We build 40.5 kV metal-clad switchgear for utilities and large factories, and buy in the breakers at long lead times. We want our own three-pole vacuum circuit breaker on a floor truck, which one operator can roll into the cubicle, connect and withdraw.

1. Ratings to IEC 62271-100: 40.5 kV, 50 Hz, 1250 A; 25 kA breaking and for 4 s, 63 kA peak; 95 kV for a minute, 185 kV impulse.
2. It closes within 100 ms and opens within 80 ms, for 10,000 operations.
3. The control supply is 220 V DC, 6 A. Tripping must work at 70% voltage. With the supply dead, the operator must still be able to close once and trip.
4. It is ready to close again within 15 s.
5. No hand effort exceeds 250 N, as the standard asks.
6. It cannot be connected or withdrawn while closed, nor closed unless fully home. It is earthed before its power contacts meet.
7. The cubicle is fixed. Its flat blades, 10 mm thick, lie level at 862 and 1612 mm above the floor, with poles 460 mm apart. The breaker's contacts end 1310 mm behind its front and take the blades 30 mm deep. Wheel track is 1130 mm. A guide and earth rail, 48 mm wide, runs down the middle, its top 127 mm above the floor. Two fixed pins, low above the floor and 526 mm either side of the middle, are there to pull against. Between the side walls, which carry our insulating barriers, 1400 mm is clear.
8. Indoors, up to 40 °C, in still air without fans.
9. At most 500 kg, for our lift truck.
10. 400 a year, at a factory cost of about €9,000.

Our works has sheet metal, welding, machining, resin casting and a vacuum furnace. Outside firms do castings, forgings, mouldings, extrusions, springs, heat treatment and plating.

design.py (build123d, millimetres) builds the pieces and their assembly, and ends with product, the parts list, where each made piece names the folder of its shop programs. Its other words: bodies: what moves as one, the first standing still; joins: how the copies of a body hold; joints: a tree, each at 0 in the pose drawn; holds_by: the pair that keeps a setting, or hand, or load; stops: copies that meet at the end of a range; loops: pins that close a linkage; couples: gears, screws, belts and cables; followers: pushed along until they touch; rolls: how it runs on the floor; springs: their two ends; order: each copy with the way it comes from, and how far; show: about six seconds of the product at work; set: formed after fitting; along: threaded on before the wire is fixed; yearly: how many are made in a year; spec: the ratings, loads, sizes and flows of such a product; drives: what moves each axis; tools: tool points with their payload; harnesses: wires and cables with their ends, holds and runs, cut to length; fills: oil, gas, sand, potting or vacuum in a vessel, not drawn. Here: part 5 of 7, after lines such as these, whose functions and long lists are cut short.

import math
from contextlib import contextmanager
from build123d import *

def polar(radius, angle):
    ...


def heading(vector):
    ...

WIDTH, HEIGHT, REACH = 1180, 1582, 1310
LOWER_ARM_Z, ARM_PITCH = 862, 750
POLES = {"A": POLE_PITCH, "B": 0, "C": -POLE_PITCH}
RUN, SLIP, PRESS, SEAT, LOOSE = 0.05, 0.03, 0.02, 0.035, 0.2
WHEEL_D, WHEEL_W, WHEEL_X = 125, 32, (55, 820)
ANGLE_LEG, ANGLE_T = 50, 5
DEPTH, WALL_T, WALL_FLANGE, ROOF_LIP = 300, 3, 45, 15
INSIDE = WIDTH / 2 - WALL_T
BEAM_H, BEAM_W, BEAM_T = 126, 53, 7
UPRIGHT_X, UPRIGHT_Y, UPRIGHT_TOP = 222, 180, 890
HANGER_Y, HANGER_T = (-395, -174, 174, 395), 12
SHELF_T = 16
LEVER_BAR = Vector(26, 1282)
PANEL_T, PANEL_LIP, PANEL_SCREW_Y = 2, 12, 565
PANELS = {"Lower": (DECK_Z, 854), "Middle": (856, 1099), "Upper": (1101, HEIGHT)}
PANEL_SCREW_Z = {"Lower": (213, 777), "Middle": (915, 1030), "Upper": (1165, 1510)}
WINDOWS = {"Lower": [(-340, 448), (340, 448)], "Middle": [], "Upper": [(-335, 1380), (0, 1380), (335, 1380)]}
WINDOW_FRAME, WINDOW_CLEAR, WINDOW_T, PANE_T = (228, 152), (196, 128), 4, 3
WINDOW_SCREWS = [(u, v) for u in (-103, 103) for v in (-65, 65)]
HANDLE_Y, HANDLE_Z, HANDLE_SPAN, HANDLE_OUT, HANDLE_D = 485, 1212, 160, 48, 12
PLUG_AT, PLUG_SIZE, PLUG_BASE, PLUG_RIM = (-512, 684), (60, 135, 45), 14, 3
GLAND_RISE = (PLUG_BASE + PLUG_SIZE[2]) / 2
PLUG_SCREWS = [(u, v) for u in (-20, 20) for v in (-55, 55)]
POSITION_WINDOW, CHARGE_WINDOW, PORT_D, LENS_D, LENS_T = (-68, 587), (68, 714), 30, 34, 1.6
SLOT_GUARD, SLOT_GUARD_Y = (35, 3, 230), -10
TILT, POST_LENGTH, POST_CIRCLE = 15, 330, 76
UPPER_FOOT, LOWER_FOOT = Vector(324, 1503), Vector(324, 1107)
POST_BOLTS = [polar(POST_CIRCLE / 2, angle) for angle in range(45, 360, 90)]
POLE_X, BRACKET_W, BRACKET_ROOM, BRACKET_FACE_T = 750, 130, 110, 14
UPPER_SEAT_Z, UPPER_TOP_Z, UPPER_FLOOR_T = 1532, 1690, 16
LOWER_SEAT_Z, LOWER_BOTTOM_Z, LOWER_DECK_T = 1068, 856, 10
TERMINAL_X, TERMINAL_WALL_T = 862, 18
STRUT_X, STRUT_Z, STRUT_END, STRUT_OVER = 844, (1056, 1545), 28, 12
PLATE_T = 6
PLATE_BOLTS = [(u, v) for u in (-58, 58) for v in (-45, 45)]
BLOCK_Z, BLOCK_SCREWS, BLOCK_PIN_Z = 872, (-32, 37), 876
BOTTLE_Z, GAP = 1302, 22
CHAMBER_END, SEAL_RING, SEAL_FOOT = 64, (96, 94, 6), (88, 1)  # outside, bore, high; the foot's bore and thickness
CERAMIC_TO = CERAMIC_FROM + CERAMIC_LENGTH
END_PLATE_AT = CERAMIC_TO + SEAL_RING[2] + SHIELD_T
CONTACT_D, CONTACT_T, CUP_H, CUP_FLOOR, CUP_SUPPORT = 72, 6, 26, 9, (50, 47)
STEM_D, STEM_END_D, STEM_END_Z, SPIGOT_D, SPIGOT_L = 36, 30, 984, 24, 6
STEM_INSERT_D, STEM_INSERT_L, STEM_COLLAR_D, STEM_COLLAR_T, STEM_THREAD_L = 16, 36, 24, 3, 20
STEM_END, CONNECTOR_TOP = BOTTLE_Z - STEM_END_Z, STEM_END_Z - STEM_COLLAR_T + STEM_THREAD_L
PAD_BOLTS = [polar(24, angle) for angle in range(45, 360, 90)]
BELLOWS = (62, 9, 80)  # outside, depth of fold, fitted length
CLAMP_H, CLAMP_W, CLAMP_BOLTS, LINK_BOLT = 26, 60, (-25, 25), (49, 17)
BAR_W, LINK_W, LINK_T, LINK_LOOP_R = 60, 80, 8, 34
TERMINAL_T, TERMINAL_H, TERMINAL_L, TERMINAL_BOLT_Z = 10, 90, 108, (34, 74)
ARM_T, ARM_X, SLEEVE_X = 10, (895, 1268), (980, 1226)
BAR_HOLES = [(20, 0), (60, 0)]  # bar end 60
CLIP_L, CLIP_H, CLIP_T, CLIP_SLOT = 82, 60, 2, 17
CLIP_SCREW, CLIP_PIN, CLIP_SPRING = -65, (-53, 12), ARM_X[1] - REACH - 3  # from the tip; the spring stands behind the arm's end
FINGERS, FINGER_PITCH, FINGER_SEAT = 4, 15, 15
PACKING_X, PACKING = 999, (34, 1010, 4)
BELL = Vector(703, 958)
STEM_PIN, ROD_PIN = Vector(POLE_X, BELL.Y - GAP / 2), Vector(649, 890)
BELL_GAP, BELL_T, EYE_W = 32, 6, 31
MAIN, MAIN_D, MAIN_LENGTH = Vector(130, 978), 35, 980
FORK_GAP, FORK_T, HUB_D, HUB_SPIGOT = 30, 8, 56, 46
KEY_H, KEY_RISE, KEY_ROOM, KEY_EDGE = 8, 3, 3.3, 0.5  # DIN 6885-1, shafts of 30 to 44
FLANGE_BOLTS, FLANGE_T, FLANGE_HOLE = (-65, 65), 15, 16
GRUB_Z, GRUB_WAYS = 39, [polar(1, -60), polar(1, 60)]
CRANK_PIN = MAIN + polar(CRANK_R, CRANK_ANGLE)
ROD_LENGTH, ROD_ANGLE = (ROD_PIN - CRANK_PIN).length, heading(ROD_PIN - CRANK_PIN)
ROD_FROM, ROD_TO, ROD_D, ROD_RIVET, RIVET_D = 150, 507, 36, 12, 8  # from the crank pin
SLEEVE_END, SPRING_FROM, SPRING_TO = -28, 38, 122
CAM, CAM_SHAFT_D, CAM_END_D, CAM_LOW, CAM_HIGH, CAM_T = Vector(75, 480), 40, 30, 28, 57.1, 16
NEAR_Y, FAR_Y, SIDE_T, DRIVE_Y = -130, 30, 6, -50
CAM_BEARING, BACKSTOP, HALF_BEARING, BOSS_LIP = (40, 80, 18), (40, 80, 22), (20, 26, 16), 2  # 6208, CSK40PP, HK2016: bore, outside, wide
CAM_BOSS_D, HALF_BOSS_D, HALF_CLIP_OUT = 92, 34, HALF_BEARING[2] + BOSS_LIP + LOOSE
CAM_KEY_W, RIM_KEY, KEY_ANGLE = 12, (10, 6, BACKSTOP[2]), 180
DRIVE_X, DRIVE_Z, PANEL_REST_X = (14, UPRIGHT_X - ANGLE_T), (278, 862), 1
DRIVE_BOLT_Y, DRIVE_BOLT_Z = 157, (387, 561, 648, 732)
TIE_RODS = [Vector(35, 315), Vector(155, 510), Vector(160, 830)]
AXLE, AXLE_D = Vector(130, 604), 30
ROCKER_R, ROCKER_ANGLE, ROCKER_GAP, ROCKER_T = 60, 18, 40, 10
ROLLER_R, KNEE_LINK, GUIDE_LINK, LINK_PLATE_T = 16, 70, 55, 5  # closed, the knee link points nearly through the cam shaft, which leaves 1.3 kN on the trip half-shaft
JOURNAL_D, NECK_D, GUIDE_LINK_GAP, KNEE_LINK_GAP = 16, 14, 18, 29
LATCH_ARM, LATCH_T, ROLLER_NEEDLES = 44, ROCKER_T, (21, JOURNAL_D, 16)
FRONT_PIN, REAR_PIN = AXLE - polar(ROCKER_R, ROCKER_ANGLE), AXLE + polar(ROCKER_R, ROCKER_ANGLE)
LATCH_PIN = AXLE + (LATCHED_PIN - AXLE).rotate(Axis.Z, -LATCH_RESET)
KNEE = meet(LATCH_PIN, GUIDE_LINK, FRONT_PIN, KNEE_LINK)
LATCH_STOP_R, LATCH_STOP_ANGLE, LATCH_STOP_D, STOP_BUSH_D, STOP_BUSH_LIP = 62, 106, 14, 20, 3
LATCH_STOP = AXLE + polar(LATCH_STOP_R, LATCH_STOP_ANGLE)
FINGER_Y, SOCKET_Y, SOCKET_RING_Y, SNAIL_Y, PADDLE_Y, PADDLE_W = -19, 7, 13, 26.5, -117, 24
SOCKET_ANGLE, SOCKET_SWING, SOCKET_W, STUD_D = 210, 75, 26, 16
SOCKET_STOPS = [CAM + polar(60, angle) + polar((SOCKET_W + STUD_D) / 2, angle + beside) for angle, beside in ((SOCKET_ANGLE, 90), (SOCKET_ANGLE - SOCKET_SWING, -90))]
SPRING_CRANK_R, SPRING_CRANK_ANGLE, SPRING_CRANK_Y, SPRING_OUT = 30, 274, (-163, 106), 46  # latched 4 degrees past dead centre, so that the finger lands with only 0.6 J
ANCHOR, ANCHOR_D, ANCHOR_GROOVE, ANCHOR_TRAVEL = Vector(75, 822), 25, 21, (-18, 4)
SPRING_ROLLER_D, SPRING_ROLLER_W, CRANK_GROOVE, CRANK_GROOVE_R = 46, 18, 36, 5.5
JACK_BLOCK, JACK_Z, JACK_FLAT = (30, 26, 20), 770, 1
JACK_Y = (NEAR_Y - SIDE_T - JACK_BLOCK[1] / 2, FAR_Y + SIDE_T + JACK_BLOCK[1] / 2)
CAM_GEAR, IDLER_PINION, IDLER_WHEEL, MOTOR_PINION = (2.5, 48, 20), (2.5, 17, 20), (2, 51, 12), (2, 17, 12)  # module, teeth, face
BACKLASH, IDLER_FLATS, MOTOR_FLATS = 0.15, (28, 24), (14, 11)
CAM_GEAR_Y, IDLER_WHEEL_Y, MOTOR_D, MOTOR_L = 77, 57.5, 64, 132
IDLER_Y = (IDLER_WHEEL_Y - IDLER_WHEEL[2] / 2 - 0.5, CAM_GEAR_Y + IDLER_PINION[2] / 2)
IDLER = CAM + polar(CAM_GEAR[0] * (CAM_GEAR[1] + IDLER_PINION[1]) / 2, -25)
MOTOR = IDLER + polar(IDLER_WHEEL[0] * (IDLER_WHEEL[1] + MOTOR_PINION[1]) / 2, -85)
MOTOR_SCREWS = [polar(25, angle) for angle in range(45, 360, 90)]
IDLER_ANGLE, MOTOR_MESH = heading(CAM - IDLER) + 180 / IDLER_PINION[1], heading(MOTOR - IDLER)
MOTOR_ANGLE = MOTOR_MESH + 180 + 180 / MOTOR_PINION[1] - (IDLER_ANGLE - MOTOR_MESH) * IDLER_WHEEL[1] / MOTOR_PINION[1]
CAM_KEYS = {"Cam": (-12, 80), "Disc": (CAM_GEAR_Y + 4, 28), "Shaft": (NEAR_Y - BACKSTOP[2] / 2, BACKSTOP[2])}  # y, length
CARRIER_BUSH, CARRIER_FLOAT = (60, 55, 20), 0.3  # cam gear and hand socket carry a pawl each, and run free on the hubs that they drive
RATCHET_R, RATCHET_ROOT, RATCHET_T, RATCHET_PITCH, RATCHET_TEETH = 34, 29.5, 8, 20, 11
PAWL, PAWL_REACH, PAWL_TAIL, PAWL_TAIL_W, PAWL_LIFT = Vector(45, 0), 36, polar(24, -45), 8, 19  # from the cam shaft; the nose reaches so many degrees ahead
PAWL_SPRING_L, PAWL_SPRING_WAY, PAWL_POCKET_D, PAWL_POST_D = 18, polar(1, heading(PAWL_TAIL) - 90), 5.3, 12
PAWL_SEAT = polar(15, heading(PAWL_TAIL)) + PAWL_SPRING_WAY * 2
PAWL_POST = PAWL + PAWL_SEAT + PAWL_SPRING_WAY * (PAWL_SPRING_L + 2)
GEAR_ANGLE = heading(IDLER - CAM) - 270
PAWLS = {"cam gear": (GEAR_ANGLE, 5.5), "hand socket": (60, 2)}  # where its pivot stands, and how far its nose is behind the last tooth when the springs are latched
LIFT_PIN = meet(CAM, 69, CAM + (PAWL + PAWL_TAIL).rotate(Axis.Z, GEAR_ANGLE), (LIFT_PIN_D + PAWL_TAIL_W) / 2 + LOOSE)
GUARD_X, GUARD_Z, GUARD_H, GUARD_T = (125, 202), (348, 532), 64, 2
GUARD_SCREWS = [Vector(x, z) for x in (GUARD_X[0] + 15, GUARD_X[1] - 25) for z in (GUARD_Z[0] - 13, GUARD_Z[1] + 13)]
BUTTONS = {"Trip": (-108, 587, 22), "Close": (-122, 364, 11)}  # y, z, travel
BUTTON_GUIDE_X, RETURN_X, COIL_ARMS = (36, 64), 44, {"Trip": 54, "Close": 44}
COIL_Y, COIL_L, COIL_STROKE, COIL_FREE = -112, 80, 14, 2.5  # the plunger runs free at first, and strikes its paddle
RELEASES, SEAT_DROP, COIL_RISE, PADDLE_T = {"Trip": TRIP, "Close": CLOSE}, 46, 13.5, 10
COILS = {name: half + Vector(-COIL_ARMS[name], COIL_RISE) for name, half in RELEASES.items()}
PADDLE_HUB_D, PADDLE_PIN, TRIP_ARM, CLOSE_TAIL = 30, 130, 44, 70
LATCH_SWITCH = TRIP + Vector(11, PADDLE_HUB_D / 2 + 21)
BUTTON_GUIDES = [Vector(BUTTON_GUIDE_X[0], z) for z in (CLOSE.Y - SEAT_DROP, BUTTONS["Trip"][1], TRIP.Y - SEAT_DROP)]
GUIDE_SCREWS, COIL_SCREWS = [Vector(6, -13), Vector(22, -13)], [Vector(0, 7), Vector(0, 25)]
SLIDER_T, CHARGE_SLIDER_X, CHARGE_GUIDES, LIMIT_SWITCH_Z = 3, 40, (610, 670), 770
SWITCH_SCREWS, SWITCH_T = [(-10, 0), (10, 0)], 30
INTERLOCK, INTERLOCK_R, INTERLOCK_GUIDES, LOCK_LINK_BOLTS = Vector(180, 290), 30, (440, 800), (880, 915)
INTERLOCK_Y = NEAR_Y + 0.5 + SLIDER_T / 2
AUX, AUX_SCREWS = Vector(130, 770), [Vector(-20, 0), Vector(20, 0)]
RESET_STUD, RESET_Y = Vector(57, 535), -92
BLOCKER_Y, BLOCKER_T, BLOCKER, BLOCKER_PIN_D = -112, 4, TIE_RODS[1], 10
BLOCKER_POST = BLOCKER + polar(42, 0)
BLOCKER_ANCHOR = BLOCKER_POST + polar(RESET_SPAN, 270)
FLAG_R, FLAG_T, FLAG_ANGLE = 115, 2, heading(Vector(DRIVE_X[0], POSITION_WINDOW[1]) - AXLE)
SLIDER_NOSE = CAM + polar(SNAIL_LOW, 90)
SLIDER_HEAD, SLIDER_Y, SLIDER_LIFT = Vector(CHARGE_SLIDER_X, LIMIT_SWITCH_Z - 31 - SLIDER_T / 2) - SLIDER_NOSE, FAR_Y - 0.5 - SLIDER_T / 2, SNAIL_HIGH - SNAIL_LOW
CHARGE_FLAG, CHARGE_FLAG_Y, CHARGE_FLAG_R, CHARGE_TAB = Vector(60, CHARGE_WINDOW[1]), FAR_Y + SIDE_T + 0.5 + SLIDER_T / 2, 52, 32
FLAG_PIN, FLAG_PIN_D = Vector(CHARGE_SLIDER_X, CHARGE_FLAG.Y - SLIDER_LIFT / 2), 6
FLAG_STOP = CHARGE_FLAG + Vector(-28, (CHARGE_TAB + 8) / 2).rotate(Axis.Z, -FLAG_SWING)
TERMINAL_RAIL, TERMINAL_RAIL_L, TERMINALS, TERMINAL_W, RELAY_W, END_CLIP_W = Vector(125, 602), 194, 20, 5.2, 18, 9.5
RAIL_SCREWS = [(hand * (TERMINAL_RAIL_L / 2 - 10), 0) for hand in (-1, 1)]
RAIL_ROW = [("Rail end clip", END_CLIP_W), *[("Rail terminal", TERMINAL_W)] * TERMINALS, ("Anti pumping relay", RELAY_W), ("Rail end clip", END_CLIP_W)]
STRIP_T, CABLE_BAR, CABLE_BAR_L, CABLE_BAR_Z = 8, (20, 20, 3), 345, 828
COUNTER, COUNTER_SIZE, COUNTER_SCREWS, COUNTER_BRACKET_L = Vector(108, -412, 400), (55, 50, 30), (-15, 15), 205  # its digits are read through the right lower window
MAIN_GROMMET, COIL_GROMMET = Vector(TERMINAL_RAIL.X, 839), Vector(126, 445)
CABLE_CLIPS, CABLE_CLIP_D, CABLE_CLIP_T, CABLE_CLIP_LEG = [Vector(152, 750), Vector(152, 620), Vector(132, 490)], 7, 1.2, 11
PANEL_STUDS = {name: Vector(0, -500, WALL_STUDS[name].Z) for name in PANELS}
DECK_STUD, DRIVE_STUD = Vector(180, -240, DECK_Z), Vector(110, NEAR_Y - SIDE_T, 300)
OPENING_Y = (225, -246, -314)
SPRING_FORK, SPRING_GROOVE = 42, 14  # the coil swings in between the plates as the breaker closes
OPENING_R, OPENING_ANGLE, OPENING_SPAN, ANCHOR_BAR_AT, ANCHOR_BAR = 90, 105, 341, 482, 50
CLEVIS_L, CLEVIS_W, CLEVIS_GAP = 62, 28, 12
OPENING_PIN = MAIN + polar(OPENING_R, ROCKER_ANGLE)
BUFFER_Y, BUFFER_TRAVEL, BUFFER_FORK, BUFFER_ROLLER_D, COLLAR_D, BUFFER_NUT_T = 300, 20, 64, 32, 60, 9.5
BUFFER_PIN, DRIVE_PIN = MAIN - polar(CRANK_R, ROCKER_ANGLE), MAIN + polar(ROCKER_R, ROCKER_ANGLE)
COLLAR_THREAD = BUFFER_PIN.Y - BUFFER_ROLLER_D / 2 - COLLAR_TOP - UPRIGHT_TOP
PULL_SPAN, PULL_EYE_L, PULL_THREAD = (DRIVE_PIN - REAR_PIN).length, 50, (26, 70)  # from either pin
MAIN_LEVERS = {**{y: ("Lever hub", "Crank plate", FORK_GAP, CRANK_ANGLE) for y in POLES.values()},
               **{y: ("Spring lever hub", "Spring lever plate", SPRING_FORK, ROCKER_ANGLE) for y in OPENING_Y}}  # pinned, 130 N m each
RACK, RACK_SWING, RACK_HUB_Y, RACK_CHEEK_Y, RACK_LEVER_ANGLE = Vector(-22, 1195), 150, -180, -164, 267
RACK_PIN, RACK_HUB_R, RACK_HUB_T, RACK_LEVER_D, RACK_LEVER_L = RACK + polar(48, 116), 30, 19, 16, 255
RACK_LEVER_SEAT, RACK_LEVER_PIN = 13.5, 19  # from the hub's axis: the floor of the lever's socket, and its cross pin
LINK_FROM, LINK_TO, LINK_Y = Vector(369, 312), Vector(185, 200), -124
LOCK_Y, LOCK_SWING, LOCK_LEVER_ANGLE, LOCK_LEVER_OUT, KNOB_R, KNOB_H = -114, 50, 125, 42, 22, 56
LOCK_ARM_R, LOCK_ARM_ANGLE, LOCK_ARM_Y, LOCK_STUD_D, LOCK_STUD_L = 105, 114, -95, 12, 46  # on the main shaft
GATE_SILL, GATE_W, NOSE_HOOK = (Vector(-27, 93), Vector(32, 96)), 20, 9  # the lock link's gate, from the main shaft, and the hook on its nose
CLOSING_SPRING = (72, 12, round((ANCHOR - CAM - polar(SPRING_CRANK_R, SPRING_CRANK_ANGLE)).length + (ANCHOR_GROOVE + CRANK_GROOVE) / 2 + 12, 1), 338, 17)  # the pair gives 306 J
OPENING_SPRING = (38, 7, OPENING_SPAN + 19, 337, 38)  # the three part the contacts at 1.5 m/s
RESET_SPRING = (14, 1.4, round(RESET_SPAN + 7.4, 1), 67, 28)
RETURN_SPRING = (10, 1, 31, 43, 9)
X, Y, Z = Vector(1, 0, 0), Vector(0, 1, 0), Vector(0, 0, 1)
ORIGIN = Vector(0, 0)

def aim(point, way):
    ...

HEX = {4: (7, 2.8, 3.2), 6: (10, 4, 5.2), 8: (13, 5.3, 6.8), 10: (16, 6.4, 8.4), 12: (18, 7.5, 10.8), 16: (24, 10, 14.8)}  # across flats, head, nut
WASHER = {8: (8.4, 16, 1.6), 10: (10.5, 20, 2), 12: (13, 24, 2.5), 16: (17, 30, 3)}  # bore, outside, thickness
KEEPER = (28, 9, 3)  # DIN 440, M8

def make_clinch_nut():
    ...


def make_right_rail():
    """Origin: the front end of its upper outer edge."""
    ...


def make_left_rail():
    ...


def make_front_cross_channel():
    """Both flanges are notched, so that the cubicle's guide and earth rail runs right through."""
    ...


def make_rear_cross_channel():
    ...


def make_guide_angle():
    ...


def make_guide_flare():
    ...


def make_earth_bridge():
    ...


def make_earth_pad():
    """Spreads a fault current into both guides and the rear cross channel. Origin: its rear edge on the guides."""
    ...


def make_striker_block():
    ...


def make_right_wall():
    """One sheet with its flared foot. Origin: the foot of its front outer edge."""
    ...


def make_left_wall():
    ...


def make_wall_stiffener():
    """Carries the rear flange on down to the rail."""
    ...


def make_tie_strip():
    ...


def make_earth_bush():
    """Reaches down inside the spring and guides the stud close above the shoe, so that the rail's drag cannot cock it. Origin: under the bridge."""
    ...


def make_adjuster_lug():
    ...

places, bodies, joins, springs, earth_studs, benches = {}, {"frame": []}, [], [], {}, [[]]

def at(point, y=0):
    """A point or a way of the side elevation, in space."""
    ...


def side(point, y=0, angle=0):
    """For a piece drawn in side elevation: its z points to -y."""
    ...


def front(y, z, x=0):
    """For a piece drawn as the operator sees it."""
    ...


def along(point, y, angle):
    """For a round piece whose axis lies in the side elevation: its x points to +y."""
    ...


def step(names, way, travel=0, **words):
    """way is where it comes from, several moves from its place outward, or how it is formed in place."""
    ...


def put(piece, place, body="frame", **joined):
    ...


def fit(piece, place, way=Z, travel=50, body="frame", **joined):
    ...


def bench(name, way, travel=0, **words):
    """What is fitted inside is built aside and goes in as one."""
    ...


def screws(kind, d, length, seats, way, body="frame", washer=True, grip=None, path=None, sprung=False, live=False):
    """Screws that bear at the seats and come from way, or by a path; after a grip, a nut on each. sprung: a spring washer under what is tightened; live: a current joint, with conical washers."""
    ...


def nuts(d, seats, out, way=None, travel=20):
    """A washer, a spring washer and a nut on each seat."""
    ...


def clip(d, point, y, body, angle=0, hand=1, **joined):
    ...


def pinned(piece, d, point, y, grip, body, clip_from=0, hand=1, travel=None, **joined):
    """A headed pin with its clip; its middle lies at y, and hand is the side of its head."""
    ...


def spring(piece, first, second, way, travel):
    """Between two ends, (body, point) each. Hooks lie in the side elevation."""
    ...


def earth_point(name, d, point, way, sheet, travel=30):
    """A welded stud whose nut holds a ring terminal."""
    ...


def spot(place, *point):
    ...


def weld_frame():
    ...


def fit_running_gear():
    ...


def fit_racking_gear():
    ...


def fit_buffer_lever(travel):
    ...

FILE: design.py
def fit_main_shaft():
    seat = Pos(BUFFER_PIN.X, BUFFER_Y, UPRIGHT_TOP + COLLAR_THREAD)
    with bench("buffer", Z, 90):
        step([put("Buffer body", seat), put("Buffer rod", seat * Pos(0, 0, -BUFFER_TRAVEL), "buffer")], Z, 50)
        fit("Stop collar", seat)
    fit("Buffer nut", Pos(BUFFER_PIN.X, BUFFER_Y, UPRIGHT_TOP - SHELF_T - BUFFER_NUT_T), -Z, 60)
    units = [(y - math.copysign(HANGER_T / 2, y), Y * math.copysign(1, -y)) for y in HANGER_Y]
    with bench("main shaft", -X, 260):
        axle = fit("Main shaft", side(MAIN), body="main shaft")
        for hand in (-1, 1):
            fit("Drive lever plate", side(MAIN, DRIVE_Y + hand * (FORK_GAP + FORK_T) / 2, ROCKER_ANGLE), Y * hand, MAIN_LENGTH / 2 + 50, "main shaft", weld=axle)
        with bench("lock arm", -Y, MAIN_LENGTH / 2):
            arm = fit("Lock arm", side(MAIN, LOCK_ARM_Y, LOCK_ARM_ANGLE), body="main shaft", weld=axle)
            fit("Lock stud", side(MAIN + polar(LOCK_ARM_R, LOCK_ARM_ANGLE), LOCK_ARM_Y + FORK_T / 2), -Y, 20, "main shaft", weld=arm)
        for y, item in sorted([*MAIN_LEVERS.items(), *units, (BUFFER_Y, None)], key=lambda entry: abs(entry[0])):
            out, travel = Y * math.copysign(1, y), MAIN_LENGTH / 2 - abs(y) + 50
            if item is None:
                fit_buffer_lever(travel)
                continue
            if isinstance(item, Vector):
                place = Location(Plane(at(MAIN, y), x_dir=Z, z_dir=item))
                step([put("Flange bearing housing", place), put("Flange bearing ring", place, "main shaft")], out, travel)
                for way in GRUB_WAYS:
                    fit("Set screw M8x8", place * aim(way * (MAIN_D / 2 + 8) + Z * GRUB_Z, way), spot(place, *way) - place.position, 12, "main shaft")
                continue
            middle, cheek, gap, angle = item
            with bench(f"lever at {y}", out, travel):
                hub = fit(middle, side(MAIN, y, angle), body="main shaft")
                for hand in (-1, 1):
                    fit(cheek, side(MAIN, y + hand * (gap + FORK_T) / 2, angle), Y * hand, 20, "main shaft", weld=hub)
            cross_pin("12x55", MAIN, y, angle + 180, "main shaft", [hub, axle])
        for y in OPENING_Y:
            pinned("Spring lever pin", 16, OPENING_PIN, y, SPRING_FORK + 2 * FORK_T, "main shaft", hand=-1 if y == OPENING_Y[-1] else 1)
    for y, way in units:
        step([put("Shear sleeve", aim(at(MAIN, y) + Z * z, way)) for z in FLANGE_BOLTS], way, 20)
        past_buffer = [way * 37, X * 60, at(polar(250, -30))] if y > BUFFER_Y else None
        screws("Bolt", 12, 35, [at(MAIN, y) + way * FLANGE_T + Z * z for z in FLANGE_BOLTS], way, path=past_buffer, sprung=True)
    fit("Buffer roller", side(BUFFER_PIN, BUFFER_Y), -X, 40, "main shaft")
    pinned("Buffer pin", 12, BUFFER_PIN, BUFFER_Y, BUFFER_FORK + 2 * FORK_T, "main shaft", 180)


def fit_opening_spring(y):
    line = lambda distance: at(OPENING_PIN + polar(distance, OPENING_ANGLE), y)
    up, eye, hand, hook = line(1) - line(0), OPENING_PIN + polar(OPENING_SPAN, OPENING_ANGLE), 1 if y > 0 else -1, (SPRING_GROOVE + OPENING_SPRING[1]) / 2
    with bench(f"spring adjuster at {y}", [up * -120, Y * 80 * hand]):
        fit("Spring clevis", along(eye, y, OPENING_ANGLE))
        fit("Threaded rod M12x150", aim(line(OPENING_SPAN + CLEVIS_L - 22), -up), up, 30)
        fit("Nut M12", aim(line(OPENING_SPAN + CLEVIS_L), up), up, 135)
        fit("Nut M12", aim(line(ANCHOR_BAR_AT - ANCHOR_BAR / 2), -up), up, 90)
        pinned("Clevis pin", 10, eye, y, CLEVIS_W, "frame")
    fit("Washer M12", aim(line(ANCHOR_BAR_AT + ANCHOR_BAR / 2), up), up, 26)
    fit("Nut M12", aim(line(ANCHOR_BAR_AT + ANCHOR_BAR / 2 + WASHER[12][2]), up), up, 26)
    spring("Opening spring", ("main shaft", line(-hook)), ("frame", line(OPENING_SPRING[2] - hook)), Y * hand, 60)


def fit_linkage():
    """Rocker, knee and trip latch, pinned up on the bench from the middle outward."""
    latch = fit("Trip latch", side(AXLE, DRIVE_Y), body="trip latch")
    fit("Rocker bush", side(AXLE, DRIVE_Y + LATCH_T / 2), Y, 20, "trip latch", press=latch)
    fit("Cam roller", side(KNEE, DRIVE_Y), -Z, 40, "knee")
    fit("Roller needles", side(KNEE, DRIVE_Y + ROLLER_NEEDLES[2] / 2), Y, 20, "knee")
    fit("Pull rod eye", side(REAR_PIN, DRIVE_Y, 90), X, 50, "pull rod")
    latch_pin, knee_pin, *rocker_pins = [fit(f"{name} pin", side(point, DRIVE_Y), -Y, 60, body) for name, point, body in (
        ("Latch", LATCH_PIN, "guide link"), ("Knee", KNEE, "knee"), ("Front rocker", FRONT_PIN, "rocker"), ("Rear rocker", REAR_PIN, "rocker"))]
    for hand in (-1, 1):
        for piece, body, pin, point, toward, gap in (("Guide link", "guide link", latch_pin, LATCH_PIN, KNEE, GUIDE_LINK_GAP), ("Knee link", "knee", knee_pin, KNEE, FRONT_PIN, KNEE_LINK_GAP)):
            fit(piece, side(point, DRIVE_Y + hand * (gap + LINK_PLATE_T) / 2, heading(toward - point)), Y * hand, 50, body, press=pin)
            clip(NECK_D, point, DRIVE_Y + hand * (gap / 2 + LINK_PLATE_T), body, 290, -hand)
        y = DRIVE_Y + hand * (ROCKER_GAP + ROCKER_T) / 2
        with bench(f"{'left' if hand > 0 else 'right'} rocker plate", Y * hand, 70):
            cheek = fit("Rocker plate", side(AXLE, y, ROCKER_ANGLE), body="rocker", press=rocker_pins)
            if hand < 0:
                fit("Position flag", side(AXLE, y - (ROCKER_T + FLAG_T) / 2), -Y, 30, "rocker", weld=cheek)
            fit("Rocker bush", side(AXLE, y + ROCKER_T / 2), Y, 15, "rocker", press=cheek)
        for point, angle in [(FRONT_PIN, 100)] + [(REAR_PIN, 0)] * (hand > 0):
            clip(NECK_D, point, y + hand * ROCKER_T / 2, "rocker", angle, -hand)

def fit_drive_plate(piece, y, out):
    held, seat, left = fit(piece, side(CAM, y)), Location(Plane(at(CAM, y), x_dir=X, z_dir=out)), out.Y > 0
    housing = fit("Cam shaft boss" if left else "Backstop boss", seat, out, 20, weld=held)
    bosses = [fit("Half shaft boss", aim(at(half, y), out), out, 20, weld=held) for half in RELEASES.values()]
    fit("Jack block", Pos(ANCHOR.X, JACK_Y[left], JACK_Z), out, 20, weld=held)
    for half, boss_name in zip(RELEASES.values(), bosses):
        fit("Half shaft bearing", aim(at(half, y), out), -out, 25, press=boss_name)
    bearing = "Cam bearing" if left else "One way"
    step([put(f"{bearing} outer", seat, press=housing), put(f"{bearing} inner", seat, "cam shaft")], -out, 25)
    if not left:
        fit("Rim key", seat * Pos(BACKSTOP[1] / 2 - KEY_RISE, 0, BACKSTOP[2] / 2), -out, 25, glue=housing)
    return held


def fit_key(name):
    fit(f"{name} key", side(CAM, CAM_KEYS[name][0], KEY_ANGLE) * Pos(CAM_SHAFT_D / 2 + KEY_RISE - KEY_H, 0), at(polar(1, KEY_ANGLE)), 6, "cam shaft")


def fit_carrier(piece, y, angle, hand, pawl):
    """Cam gear or hand socket, with its bush, and its sprung pawl on the side hand."""
    body, out = piece.lower(), Y * hand
    turned, face = PAWLS[body][0], y + hand * CARRIER_BUSH[2] / 2
    on, middle = lambda point: CAM + point.rotate(Axis.Z, turned), face + hand * (CARRIER_FLOAT + RATCHET_T / 2)
    back, seat = at(PAWL_SPRING_WAY.rotate(Axis.Z, turned)), at(on(PAWL + PAWL_SEAT), middle)
    carrier = fit(piece, side(CAM, y, angle), body=body)
    fit("Carrier bush", aim(at(CAM, face), -out), -out, 25, body, press=carrier)
    fit("Pawl post", Location(Plane(at(on(PAWL_POST), face), x_dir=-back, z_dir=out)), out, 15, body, press=carrier)
    spring("Pawl spring", (body, seat + back * PAWL_SPRING_L), (pawl, seat), -back, 6)
    fit("Drive pawl", side(on(PAWL), middle, turned), -back, 4, pawl)
    fit("Pawl stud", aim(at(on(PAWL), face), out), out, 30, body, press=carrier)


def fit_cam_shaft():
    fit("Cam shaft", side(CAM), body="cam shaft")
    fit_key("Cam")
    for piece, y in (("Closing cam", DRIVE_Y), ("Stop finger", FINGER_Y), ("Ratchet wheel", SOCKET_RING_Y)):
        fit(piece, side(CAM, y), Y, 180, "cam shaft")
    with bench("hand socket", Y, 130):
        fit_carrier("Hand socket", SOCKET_RING_Y, SOCKET_ANGLE, -1, "hand pawl")
    fit("Charge cam", side(CAM, SNAIL_Y), Y, 100, "cam shaft")
    fit("Shim ring", side(CAM, FAR_Y), Y, 100, "cam shaft")
    fit("Cam spacer", side(CAM, DRIVE_Y - CAM_T / 2), -Y, 120, "cam shaft")
    fit_key("Shaft")


def hook_reset_spring(stud, pin, y, body, way):
    pull = (pin - stud).normalized()
    hook = stud - pull * (3 + RESET_SPRING[1] / 2)
    spring("Reset spring", ("frame", at(hook, y)), (body, at(hook + pull * RESET_SPRING[2], y)), way, 12)


def fit_blocker():
    clip(16, BLOCKER, BLOCKER_Y + BLOCKER_T / 2, "frame", 0, -1)
    with bench("closing blocker", -Y, 50):
        lever = fit("Closing blocker", side(BLOCKER, BLOCKER_Y), body="closing blocker")
        fit("Blocker post", aim(at(BLOCKER_POST, BLOCKER_Y + BLOCKER_T / 2), Y), Y, 10, "closing blocker", press=lever)
    clip(16, BLOCKER, BLOCKER_Y - BLOCKER_T / 2, "frame", 0)


def fit_closing_springs():
    """They are hooked on slack, with the cranks up and the anchor let down in its slots; the jacks then tension them."""
    pin = CAM + polar(SPRING_CRANK_R, SPRING_CRANK_ANGLE)
    pull = (pin - ANCHOR).normalized()
    hook = ANCHOR - pull * (ANCHOR_GROOVE + CLOSING_SPRING[1]) / 2
    for y, jack_y, name, hand in zip(SPRING_CRANK_Y, JACK_Y, ("right", "left"), (-1, 1)):
        out, middle = Y * hand, y + hand * SPRING_OUT
        crank = fit("Spring crank", side(CAM, y), out, 20, "cam shaft")
        post = fit("Spring crank pin", side(pin, y, SPRING_CRANK_ANGLE) * Rot(90 + 90 * hand, 0, 0), out, 20, "cam shaft", press=crank)
        cross_pin("5x28", pin, y, SPRING_CRANK_ANGLE - 90, "cam shaft", [crank, post])
        cross_pin("8x45", CAM, y, SPRING_CRANK_ANGLE - 90, "cam shaft", [crank, "Cam shaft-1"])
        with bench(f"{name} spring roller", out, 30):
            roller = fit("Spring roller", side(pin, middle), body="cam shaft")
            fit("Crank bearing", side(pin, middle + HALF_BEARING[2] / 2), out, 20, "cam shaft", press=roller)
        fit("Circlip", aim(at(pin, middle) + out * (SPRING_ROLLER_W / 2 + LOOSE), out), out, 10, "cam shaft")
        spring("Closing spring", ("frame", at(hook, middle)), ("cam shaft", at(hook + pull * CLOSING_SPRING[2], middle)), out, 55)
        with bench(f"{name} jack", [Z * -42, out * 8, X * 60, out * 150]):
            fit("Bolt M12x60", aim((ANCHOR.X, jack_y, ANCHOR.Y - ANCHOR_D / 2 + JACK_FLAT - 60), -Z))
            fit("Nut M12", aim((ANCHOR.X, jack_y, JACK_Z), -Z), Z, 55)


def fit_drive():
    """Built up on the left plate; the right plate closes it, and gears and springs go on outside."""
    far_out, near_out = FAR_Y + SIDE_T, NEAR_Y - SIDE_T
    fit_drive_plate("Left drive plate", FAR_Y, Y)
    step([put("Socket stop", side(point, FAR_Y)) for point in SOCKET_STOPS], -Y, 25)
    nuts(10, [at(point, far_out) for point in SOCKET_STOPS], Y)
    for stud, point in (("Idler stud", IDLER), ("Lift pin", LIFT_PIN)):
        fit(stud, aim(at(point, far_out), Y), Y, 25)
        nuts(10, [at(point, FAR_Y)], -Y)
    step([put("Motor case", side(MOTOR, FAR_Y)), put("Motor shaft", side(MOTOR, FAR_Y, MOTOR_ANGLE), "motor")], -Y, 30)
    screws("Pan screw", 5, 16, [at(MOTOR + p, far_out) for p in MOTOR_SCREWS], Y, washer=False)
    fit("Motor pinion", side(MOTOR, IDLER_WHEEL_Y, MOTOR_ANGLE), Y, 20, "motor")
    clip(MOTOR_FLATS[0], MOTOR, IDLER_WHEEL_Y + MOTOR_PINION[2] / 2, "motor", MOTOR_ANGLE - 90, -1)
    with bench("idler", Y, 45):
        pinion = fit("Idler pinion", side(IDLER, CAM_GEAR_Y, IDLER_ANGLE), body="idler")
        fit("Idler wheel", side(IDLER, IDLER_WHEEL_Y, IDLER_ANGLE), -Y, 25, "idler", press=pinion)
        for y, out in zip(IDLER_Y, (-Y, Y)):
            fit("Idler bush", aim(at(IDLER, y), -out), out, 20, "idler", press=pinion)
    clip(STUD_D, IDLER, IDLER_Y[1], "frame", 0, -1)
    with bench("charge slider", -Y, 70):
        slider = fit("Charge slider", side(SLIDER_NOSE, SLIDER_Y), body="charge flag")
        fit("Flag pin", aim(at(FLAG_PIN, SLIDER_Y - SLIDER_T / 2), Y), -Y, 20, "charge flag", press=slider)
    step([put("Shoulder screw", side(Vector(CHARGE_SLIDER_X, z), FAR_Y)) for z in CHARGE_GUIDES], -Y, 15)
    switch = side(Vector(CHARGE_SLIDER_X, LIMIT_SWITCH_Z), FAR_Y, 180)
    step([put("Limit switch body", switch), put("Limit switch plunger", switch, "limit switch")], -Y, 40)
    screws("Pan screw", 4, 35, [spot(switch, u, v, SWITCH_T) for u, v in SWITCH_SCREWS], -Y, washer=False)
    step([put("Auxiliary switch case", side(AUX, FAR_Y)), put("Auxiliary switch lever", side(AUX_PIN, FAR_Y - 108, ROCKER_ANGLE), "auxiliary switch")], -Y, 20)
    screws("Pan screw", 5, 16, [at(AUX + p, far_out) for p in AUX_SCREWS], Y, washer=False)
    step([put("Blocker rod" if point == BLOCKER else "Tie rod", side(point)) for point in TIE_RODS], -Y, 20)
    screws("Bolt", 8, 25, [at(point, far_out) for point in TIE_RODS], Y, sprung=True)
    fit("Spring anchor", side(ANCHOR), -Y, 110)
    fit("Rocker axle", side(AXLE), -Y, 20)
    screws("Bolt", 12, 25, [at(AXLE, far_out)], Y, sprung=True)
    fit("Long axle spacer", side(AXLE, FAR_Y - 0.1), -Y, 170)
    with bench("linkage", -Y, 140):
        fit_linkage()
        for y in (DRIVE_Y + ROCKER_GAP / 2, DRIVE_Y - LATCH_T / 2):
            fit("Short axle spacer", side(AXLE, y - 0.1), Z, 60)
        with bench("cam shaft", at(CAM - KNEE).normalized(), 80):
            fit_cam_shaft()
    fit("Long axle spacer", side(AXLE, DRIVE_Y - ROCKER_GAP / 2 - ROCKER_T - 0.1), -Y, 60)
    fit("Latch stop rod", side(LATCH_STOP, DRIVE_Y), -Y, 110)
    link_y = DRIVE_Y - ROCKER_GAP / 2 - ROCKER_T - 2
    fit("Auxiliary link", side(REAR_PIN, link_y), -Y, 20, "auxiliary link")
    clip(NECK_D, REAR_PIN, link_y - 1.5, "rocker", 270)
    clip(8, AUX_PIN, link_y - 1.5, "auxiliary switch", 90)
    fit_blocker()
    for name, half in RELEASES.items():
        body = f"{name.lower()} half shaft"
        with bench(body, -Y, 200):
            held = [fit(f"{name} half shaft", side(half), body=body), fit(f"{name} paddle", side(half, PADDLE_Y), -Y, 60, body)]
            cross_pin("5x28", half, PADDLE_Y, PADDLE_PIN, body, held)

    with bench("right plate", -Y, 100):
        right = fit_drive_plate("Right drive plate", NEAR_Y, -Y)
        earth_point("Drive", 6, DRIVE_STUD, -Y, right)
        step([put("Reset stud", aim(at(point, NEAR_Y), Y), press=right) for point in (RESET_STUD, BLOCKER_ANCHOR)], Y, 10)
        step([put(f"{size} grommet", side(point, NEAR_Y)) for size, point in (("Large", MAIN_GROMMET), ("Small", COIL_GROMMET))], -Y, 15)
        step([put("Cable clip", side(point, near_out)) for point in CABLE_CLIPS], -Y, 15)
        screws("Pan screw", 4, 8, [at(point + X * CABLE_CLIP_LEG, near_out - 2 * CABLE_CLIP_T) for point in CABLE_CLIPS], -Y, washer=False)
        switch = Location(Plane(at(LATCH_SWITCH, NEAR_Y), x_dir=X, z_dir=Y))
        step([put("Limit switch body", switch), put("Limit switch plunger", switch, "latch switch")], Y, 40)
        screws("Pan screw", 4, 35, [spot(switch, u, v, SWITCH_T) for u, v in SWITCH_SCREWS], Y, washer=False)
        step([put("Button guide", side(point, NEAR_Y)) for point in BUTTON_GUIDES], Y, 20)
        screws("Pan screw", 5, 16, [at(point + p, near_out) for point in BUTTON_GUIDES for p in GUIDE_SCREWS], -Y, washer=False)
        for name, foot in COILS.items():
            y, z, _ = BUTTONS[name]
            fit(f"{name} button", aim((0, y, z), X), -X, 50, f"{name.lower()} button")
            fit("Clip 10", Location(Plane((BUTTON_GUIDE_X[1], y, z), x_dir=Z, z_dir=X)), -Z, 15, f"{name.lower()} button")
            step([put("Coil case", side(foot, COIL_Y)), put("Coil plunger", Pos(at(foot, COIL_Y)), f"{name.lower()} coil")], Y, 20)
            screws("Pan screw", 5, 16, [at(foot + p, near_out) for p in COIL_SCREWS], -Y, washer=False)
        fit("Interlock cam", side(INTERLOCK, INTERLOCK_Y), Y, 20, "interlock cam")
        fit("Interlock slider", side(INTERLOCK + Y * INTERLOCK_R, INTERLOCK_Y), Y, 20, "interlock slider")
        step([put("Shoulder screw", aim((INTERLOCK.X, NEAR_Y, z), Y)) for z in (INTERLOCK.Y, *INTERLOCK_GUIDES)], Y, 15)
    screws("Bolt", 8, 25, [at(point, near_out) for point in TIE_RODS], -Y, sprung=True)
    screws("Bolt", 12, 25, [at(AXLE, near_out)], -Y, sprung=True)
    for y, hand in ((NEAR_Y, -1), (FAR_Y, 1)):
        fit("Stop bush", aim(at(LATCH_STOP, y), Y * hand), Y * hand, 20)
        clip(10, LATCH_STOP, y + hand * (SIDE_T + STOP_BUSH_LIP), "frame", 0, -hand)
    for name, half in RELEASES.items():
        body, arm = f"{name.lower()} half shaft", Vector(RETURN_X, PADDLE_Y, half.Y - PADDLE_T / 2)
        for y, out in ((NEAR_Y - HALF_CLIP_OUT, -Y), (FAR_Y + HALF_CLIP_OUT, Y)):
            fit("Circlip", aim(at(half, y), out), out, 10, body)
        spring("Return spring", ("frame", arm - Z * RETURN_SPRING[2]), (body, arm), -X, 50)
    hook_reset_spring(RESET_STUD, LATCH_PIN, RESET_Y, "guide link", -Y)
    hook_reset_spring(BLOCKER_ANCHOR, BLOCKER_POST, RESET_Y, "closing blocker", Y)

    fit("Gear collar", aim(at(CAM, FAR_Y + CAM_BEARING[2]), Y), Y, 70, "cam shaft")
    fit_key("Disc")
    with bench("cam gear", Y, 50):
        fit_carrier("Cam gear", CAM_GEAR_Y, GEAR_ANGLE, 1, "motor pawl")
        fit("Drive disc", side(CAM, CAM_GEAR_Y), Y, 35, "cam shaft")
    for y, hand in zip(SPRING_CRANK_Y, (-1, 1)):
        fit("Gear spacer", aim(at(CAM, y - hand * 7), Y * -hand), Y * hand, 25, "cam shaft")
    fit("Gear guard", side(ORIGIN, far_out), Y, 80)
    screws("Pan screw", 5, 8, [at(p, far_out + GUARD_T) for p in GUARD_SCREWS], Y, washer=False)
    fit_closing_springs()
    fit("Charge flag", side(CHARGE_FLAG, CHARGE_FLAG_Y), [Y * 8, X * -80], body="flag lever")
    for point in (CHARGE_FLAG, FLAG_STOP):
        fit("Shoulder screw", aim(at(point, far_out), Y), Y, 15)


def cross_pin(size, point, y, angle, body, through, travel=None):
    way, length = at(polar(1, angle)), int(size.split("x")[1])
    fit(f"Spring pin {size}", aim(at(point, y) - way * length / 2, way), way, travel or length + 5, body, press=through)


def couple_drive():
    back = [[Vector(DRIVE_X[1] - SIDE_T, hand * DRIVE_BOLT_Y, z) for z in DRIVE_BOLT_Z] for hand in (-1, 1)]
    screws("Bolt", 10, 30, back[0], -X, path=[X * -75, Y * -70])
    nuts(10, [p + X * (SIDE_T + ANGLE_T) for p in back[0]], X)
    nuts(10, back[1], -X)
    pinned("Lever pin", 16, DRIVE_PIN, DRIVE_Y, FORK_GAP + 2 * FORK_T, "main shaft")
    fit("Interlock link", side(LINK_FROM, LINK_Y), [Y * 20, X * 220], body="interlock link")
    clip(8, LINK_FROM, LINK_Y + 2.6, "racking rod")
    pinned("Interlock pin", 8, LINK_TO, LINK_Y - 2, 7, "interlock link", 270)


def fit_lock_link():
    fit("Lock link", side(MAIN, INTERLOCK_Y - SLIDER_T), [Z * NOSE_HOOK, X * 22, Y * 58, X * -300], body="interlock slider")
    screws("Bolt", 6, 16, [Vector(INTERLOCK.X, INTERLOCK_Y + SLIDER_T / 2, z) for z in LOCK_LINK_BOLTS], Y, "interlock slider", washer=False, grip=2 * SLIDER_T)


def fit_interrupter(name, y):
    """Stacked from the middle outward, brazed shut in a vacuum furnace, then jacketed."""
    stem, upper = f"stem {name}", Pos(POLE_X, y, BOTTLE_Z)
    lower = upper * Rot(180, 0, 0)
    shield, halves, ends = [], [], []
    for place, out in ((upper, Z), (lower, -Z)):
        body = stem if place is lower else "frame"
        face = fit("Contact disc", place, out, 20, body)
        support = fit("Contact support", place * Pos(0, 0, GAP / 2 + CONTACT_T), out, 20, body, braze=face)
        cup = fit("Contact cup", place, out, 40, body, braze=[face, support])
        rod = fit("Moving stem" if place is lower else "Fixed stem", place, out, 20, body, braze=cup)
        shield = fit("Vapour shield", place, out, 330, braze=shield)
        halves.append(fit("Chamber half", place, out, 330, braze=shield))
        ceramic = fit("Ceramic", place, out, 270, braze=fit("Seal ring", place * Pos(0, 0, CHAMBER_END), out, 270, braze=halves[-1]))
        if place is lower:
            fit("Stem insert", place * Pos(0, 0, STEM_END), out, 40, stem, braze=rod)
            fit("Bellows shield", place, out, 200, stem, braze=rod)
        rim = fit("End shield", place, out, 150, braze=fit("Seal ring", place * Pos(0, 0, CERAMIC_TO + SEAL_RING[2]) * Rot(180, 0, 0), out, 150, braze=ceramic))
        if place is lower:
            spring("Bellows", ("frame", spot(place, 0, 0, END_PLATE_AT)), (stem, spot(place, 0, 0, END_PLATE_AT - BELLOWS[2])), out, 200)  # its inner end is brazed to the moving shield too
            with bench(f"end plate {name}", out, 110):
                ends.append(fit("Moving end plate", place, braze=[rim, springs[-1]["copy"]]))
                fit("Getter", place * Pos(0, 0, END_PLATE_AT - 0.5), -out, 10, weld=ends[-1])
        else:
            ends.append(fit("Fixed end plate", place, out, 20, braze=rim))
            fit("Terminal pad", place, out, 40, braze=[ends[-1], rod])
    fit("Jacket", upper, "poured", overmould=halves)  # injected round the sealed interrupter in a hot mould
    for place, out, end in zip((upper, lower), (Z, -Z), ends):
        fit("End cap", place, out, 110, glue=end)
    fit("Guide bush", lower, -Z, 130, press=ends[1])


def fit_arm(name, y, z):
    """Angle, arm and clip; z is the middle of the arm."""
    foot, tip = z - ARM_T / 2 - TERMINAL_T, Pos(REACH, y, z)
    fit("Terminal angle", Pos(TERMINAL_X, y, foot), X, 40)
    screws("Bolt", 12, 40 if z == LOWER_ARM_Z else 35, [Vector(TERMINAL_X + TERMINAL_T, y, foot + w) for w in TERMINAL_BOLT_Z], X, live=True)
    with bench(f"arm {name} at {z}", Z, 20):
        arm = fit("Contact arm", Pos(ARM_X[0], y, z))
        fit(f"{PHASE_COLOURS[name]} sleeve", Pos(SLEEVE_X[0], y, z), X, 300, glue=arm)
        cage = fit("Clip cage", tip, -Y)
        pins = [fit("Finger pin", aim(spot(tip, CLIP_PIN[0], 0, hand * CLIP_PIN[1]), Y), Y, 20, press=cage) for hand in (-1, 1)]
        for v in [(k - (FINGERS - 1) / 2) * FINGER_PITCH for k in range(FINGERS)]:
            for roll in (0, 180):
                place = tip * Pos(0, v) * Rot(roll, 0, 0)
                with bench(f"finger {len(places.get('Contact finger', [])) + 1}", Y, 90):
                    fit("Contact finger", place)
                    fit("Finger spring", place * Pos(CLIP_SPRING, 0, FINGER_SEAT), -Z if roll else Z, 10)
        fit("Clip cage", tip * Rot(180, 0, 0), Y, press=pins)
        for hand in (-1, 1):
            screws("Pan screw", 5, 12, [spot(tip, CLIP_SCREW, hand * (BAR_W / 2 + CLIP_T))], Y * hand, washer=False)
    screws("Bolt", 12, 45, [Vector(ARM_X[0] + u, y + v, z + ARM_T / 2) for u, v in BAR_HOLES], Z, grip=ARM_T + TERMINAL_T, live=True)


def fit_pole(name, y):
    stem, bell, rod, sleeve = (f"{part} {name}" for part in ("stem", "bell crank", "rod", "sleeve"))
    line, ahead = along(CRANK_PIN, y, ROD_ANGLE), at(polar(1, ROD_ANGLE))
    with bench(rod, ahead, 360):
        near, far = line * Pos(0, 0, ROD_FROM), line * Pos(0, 0, ROD_TO) * Rot(180, 0, 0)
        core = fit("Rod core", near, body=rod)
        ferrules = [fit("Rod tang", far, ahead, 50, rod, crimp=core), fit("Rod insert", near, -ahead, 50, rod, crimp=core)]
        fit("Insulating rod", near, "poured", body=rod, overmould=[core, *ferrules])
        fit("Rod eye", line * Pos(0, 0, ROD_TO), ahead, 30, rod)
        fit("Rivet", aim(spot(line, EYE_W / 2, 0, ROD_TO + ROD_RIVET), Y), Y, 40, rod)
        with bench(f"contact spring {name}", -ahead, 30):
            fit("Spring rod", line, body=rod)
            fit("Thin nut M16", line * Pos(0, 0, ROD_FROM - 8), ahead, 40, rod)
            spring("Contact spring", (rod, spot(line, 0, 0, SPRING_TO)), (sleeve, spot(line, 0, 0, SPRING_FROM)), -ahead, 160)
            fit("Spring sleeve", line, -ahead, 100, sleeve)
            fit("Spring keeper", aim(spot(line, 0, 0, SLEEVE_END - LOOSE), -ahead), -ahead, 10, rod)
            screws("Bolt", 8, 16, [spot(line, 0, 0, SLEEVE_END - LOOSE - KEEPER[2])], -ahead, rod, washer=False)
    pinned("Crank pin", 12, CRANK_PIN, y, FORK_GAP + 2 * FORK_T, "main shaft", 180, -1 if y < 0 else 1)
    ends = []
    for level, foot, angle in (("lower", LOWER_FOOT, -TILT), ("upper", UPPER_FOOT, TILT)):
        place, out = along(foot, y, angle), at(polar(1, angle))
        with bench(f"{level} post {name}", out, 30):
            # The resin is cast round its inserts, not slid onto them
            fit("Post insulator", place, Y, 150, overmould=[fit("Post insert", place), fit("Post insert", place * Pos(0, 0, POST_LENGTH) * Rot(180, 0, 0))])
        screws("Bolt", 12, 30, [spot(place, p.X, p.Y, -BEAM_T) for p in POST_BOLTS], -out, path=[out * -80, Z * -8 * angle], sprung=True)
        ends.append(([spot(place, p.X, p.Y, POST_LENGTH + BRACKET_FACE_T) for p in POST_BOLTS], out))
    fit("Lower bracket", Pos(POLE_X, y, LOWER_SEAT_Z), ends[0][1], 60)
    screws("Bolt", 12, 35, *ends[0], sprung=True)
    fit("Guide plate", Pos(POLE_X, y, LOWER_SEAT_Z))
    screws("Bolt", 8, 20, [Vector(POLE_X + u, y + v, LOWER_SEAT_Z + PLATE_T) for u, v in PLATE_BOLTS], Z, sprung=True)
    with bench(f"interrupter {name}", Z, 110):
        fit_interrupter(name, y)
    fit("Upper bracket", Pos(POLE_X, y, UPPER_SEAT_Z), ends[1][1], 60)
    screws("Bolt", 12, 35, *ends[1], path=[ends[1][1] * 70], sprung=True)
    screws("Bolt", 12, 40, [Vector(POLE_X + p.X, y + p.Y, UPPER_SEAT_Z + UPPER_FLOOR_T) for p in PAD_BOLTS], Z, live=True)

    clamp = Pos(POLE_X, y, STEM_END_Z)
    with bench(f"stem clamp {name}", -Z, 170):
        fit("Stem clamp", clamp, body=stem, clamp=f"Moving stem-{len(places['Moving stem'])}")
        screws("Bolt", 10, 55, [spot(clamp, u, -CLAMP_W / 2, CLAMP_H / 2) for u in CLAMP_BOLTS], -Y, stem, live=True)
    with bench(f"connector {name}", -Z, 160):
        fit("Stem connector", Pos(at(STEM_PIN, y)), body=stem)
        fit("Nut M12", Pos(POLE_X, y, STEM_END_Z - STEM_COLLAR_T - HEX[12][2]), Z, 35, stem)
    with bench(bell, -Z, 140):
        hub = fit("Bell crank hub", side(BELL, y), body=bell)
        plates = [fit("Bell crank plate", side(BELL, y + hand * (BELL_GAP + BELL_T) / 2), Y * hand, 45, bell, weld=hub) for hand in (-1, 1)]
    pivot = fit("Pivot pin", side(BELL, y), Y, BRACKET_W + 10)
    for hand in (-1, 1):
        clip(12, BELL, y - hand * BRACKET_W / 2, "frame", 180, hand, clamp=pivot)
    pinned("Bell pin", 12, STEM_PIN, y, BELL_GAP + 2 * BELL_T, bell, 315, travel=130, press=plates[1])
    pinned("Bell pin", 12, ROD_PIN, y, BELL_GAP + 2 * BELL_T, bell, 305, travel=130, press=plates[1])
    with bench(f"guide block {name}", -Z, 50):
        guide = fit("Guide block", Pos(POLE_X, y, BLOCK_Z))
        fit("Connector bush", Pos(POLE_X, y, BLOCK_Z - 11), Z, 30, press=guide)
    for hand in (-1, 1):
        fit("Dowel 8x24", aim((POLE_X, y + hand * BRACKET_W / 2, BLOCK_PIN_Z), Y * -hand), Y * hand, 30, press=guide)
        screws("Sunk screw", 8, 25, [Vector(POLE_X + u, y + hand * BRACKET_W / 2, BLOCK_Z) for u in BLOCK_SCREWS], Y * hand, washer=False)

    shunt = fit("Flexible link", clamp * Pos(0, 0, CLAMP_H), X, 90)
    springs.append({"copy": shunt, "from": ("frame", Vector(TERMINAL_X - LINK_T / 2, y, LOWER_ARM_Z + TERMINAL_BOLT_Z[1])), "to": (stem, spot(clamp, LINK_BOLT[0], 0, CLAMP_H))})
    screws("Bolt", 8, 25, [spot(clamp, LINK_BOLT[0], hand * LINK_BOLT[1], CLAMP_H + LINK_T) for hand in (-1, 1)], Z, stem, live=True)
    for hand in (-1, 1):
        place = Pos(STRUT_X, y + hand * (BRACKET_ROOM - STRUT_END) / 2, STRUT_Z[0])
        with bench(f"{'left' if hand > 0 else 'right'} strut {name}", X, 60):
            fit("Strut", place, "poured", overmould=fit("Strut core", place))
        nuts(10, [Vector(STRUT_X, y + hand * (BRACKET_ROOM / 2 - STRUT_END), z) for z in STRUT_Z], Y * -hand, X, 40)
        screws("Button screw", 10, 55, [Vector(STRUT_X, y + hand * BRACKET_W / 2, z) for z in STRUT_Z], Y * hand, washer=False)
    for z in (LOWER_ARM_Z, LOWER_ARM_Z + ARM_PITCH):
        fit_arm(name, y, z)


def fit_terminals():
    u = -sum(width for _, width in RAIL_ROW) / 2
    with bench("terminal row", Y, 100):
        rail = fit("Terminal rail", RAIL_SEAT * Pos(0, 0, STRIP_T))
        for piece, width in RAIL_ROW:
            fit(piece, RAIL_SEAT * Pos(u + width / 2, 0, STRIP_T + 2), Z, TERMINAL_RAIL_L, clamp=[rail] if piece == "Rail end clip" else [])
            u += width
    screws("Pan screw", 5, 8, [spot(RAIL_SEAT, u, v, STRIP_T + 1) for u, v in RAIL_SCREWS], Y, washer=False, path=[Y * 100])
    fit("Operation counter", Pos(COUNTER), Z, 20)
    screws("Pan screw", 4, 8, [COUNTER + Y * v - Z * CABLE_BAR[2] for v in COUNTER_SCREWS], -Z, washer=False)
    fit("Control socket", SOCKET_SEAT, -X)
    screws("Pan screw", 5, 10, [spot(SOCKET_SEAT, u, v, -WALL_T) for u, v in PLUG_SCREWS], X, washer=False)


def fit_front():
    for name, (z0, _) in PANELS.items():
        with bench(f"{name.lower()} panel", -X, 120):
            sheet = fit(f"{name} panel", front(0, z0))
            earth_point(f"{name} panel", 6, PANEL_STUDS[name], X, sheet)
            if name == "Lower":
                fit("Slot guard", Pos(0, SLOT_GUARD_Y, CAM.Y), X, weld=sheet)
                step([put("Window plug", front(y, z, -PANEL_T), snap=sheet) for y, z in (POSITION_WINDOW, CHARGE_WINDOW)], -X, 10)
            for y, z in WINDOWS[name]:
                fit("Window frame", front(y, z, -PANEL_T), -X)
                fit("Window pane", front(y, z, PANE_T), X)
                screws("Pan screw", 4, 16, [spot(front(y, z), u, v, PANEL_T + WINDOW_T) for u, v in WINDOW_SCREWS], -X, washer=False, grip=WINDOW_T + PANEL_T + PANE_T)
            if name == "Upper":
                step([put("Handle", front(hand * HANDLE_Y, HANDLE_Z, -PANEL_T)) for hand in (-1, 1)], -X, 20)
                screws("Pan screw", 6, 12, [Vector(0, u * HANDLE_Y, HANDLE_Z + v * HANDLE_SPAN / 2) for u in (-1, 1) for v in (-1, 1)], X, washer=False)
        screws("Pan screw", 6, 12, [Vector(-PANEL_T, hand * PANEL_SCREW_Y, z) for hand in (-1, 1) for z in PANEL_SCREW_Z[name]], -X, washer=False)
    with bench("control plug", -X, 50):
        fit("Control plug", SOCKET_SEAT)
        fit("Socket gland", Pos(spot(SOCKET_SEAT, 0, PLUG_SIZE[1] / 2, GLAND_RISE)) * Rot(0, 0, 90))
    down, lever = at(polar(1, RACK_LEVER_ANGLE)), along(RACK, RACK_HUB_Y, RACK_LEVER_ANGLE)
    held = ["Racking hub-1", fit("Racking lever", lever, down, 25, "racking lever")]
    cross_pin("5x28", RACK + polar(RACK_LEVER_PIN, RACK_LEVER_ANGLE), RACK_HUB_Y, RACK_LEVER_ANGLE - 90, "racking lever", held, 45)
    fit("Ball knob", lever * Pos(0, 0, RACK_LEVER_L), down, 25, "racking lever")
    out = spot(LOCK_SEAT, *polar(1, LOCK_LEVER_ANGLE)) - LOCK_SEAT.position
    fit("Lock lever", aim(spot(LOCK_SEAT, 0, 0, LOCK_LEVER_OUT), out), out, 32, "lock")

WHEELS = {f"{end} {name} wheel": (x, hand) for end, x in zip(("front", "rear"), WHEEL_X) for name, hand in (("right", -1), ("left", 1))}
PHASE_COLOURS = {"A": "Yellow", "B": "Green", "C": "Red"}
LOCK_SEAT = front(LOCK_Y, RACK.Y, LEVER_BAR.X - 14)
RAIL_SEAT = Location(Plane(at(TERMINAL_RAIL, -INSIDE), x_dir=Z, z_dir=Y))
SOCKET_SEAT = front(*PLUG_AT, WALL_T)
AUX_PIN = AUX + polar(ROCKER_R, ROCKER_ANGLE)

weld_frame()
fit_racking_gear()
fit_running_gear()
fit_terminals()
with bench("spring drive", -X, 260):
    fit_drive()
    with bench("pull rod", Z, 30):
        fit("Pull rod", Pos(at(REAR_PIN, DRIVE_Y)), body="pull rod")
        fit("Thin nut M16", Pos(at(REAR_PIN, DRIVE_Y) + Z * PULL_EYE_L), -Z, 40, "pull rod")
        fit("Thin nut M16", Pos(at(DRIVE_PIN, DRIVE_Y) - Z * (PULL_EYE_L + 8)), Z, 40, "pull rod")
        fit("Pull rod eye", side(DRIVE_PIN, DRIVE_Y, 270), Z, 30, "pull rod")
fit_lock_link()
fit_main_shaft()
for spring_y in OPENING_Y:
    fit_opening_spring(spring_y)
couple_drive()
for phase, pole_y in POLES.items():
    fit_pole(phase, pole_y)
fit_front()
fit("Transport strip", Pos(PACKING_X, 0, LOWER_ARM_Z + ARM_T / 2 + 2), rests=[f"{colour} sleeve-1" for colour in PHASE_COLOURS.values()])


def copies(name, piece):
    return [place * piece for place in places[name]]


if __name__ == "__main__":
    assembly = Compound(children=[
        *copies("Right rail", make_right_rail()),  # Right rail
        *copies("Left rail", make_left_rail()),  # Left rail
        *copies("Front cross channel", make_front_cross_channel()),  # Front cross channel
        *copies("Rear cross channel", make_rear_cross_channel()),  # Rear cross channel
        *copies("Guide angle", make_guide_angle()),  # Guide angle
        *copies("Guide flare", make_guide_flare()),  # Guide flare
        *copies("Earth bridge", make_earth_bridge()),  # Earth bridge
        *copies("Earth bush", make_earth_bush()),  # Earth bush
        *copies("Earth pad", make_earth_pad()),  # Earth pad
        *copies("Striker block", make_striker_block()),  # Striker block
        *copies("Tie strip", make_tie_strip()),  # Tie strip
        *copies("Adjuster lug", make_adjuster_lug()),  # Adjuster lug
        *copies("Right wall", make_right_wall()),  # Right wall
        *copies("Clinch nut", make_clinch_nut()),  # Clinch nut
        *copies("Wall stiffener", make_wall_stiffener()),  # Wall stiffener
        *copies("Left wall", make_left_wall()),  # Left wall
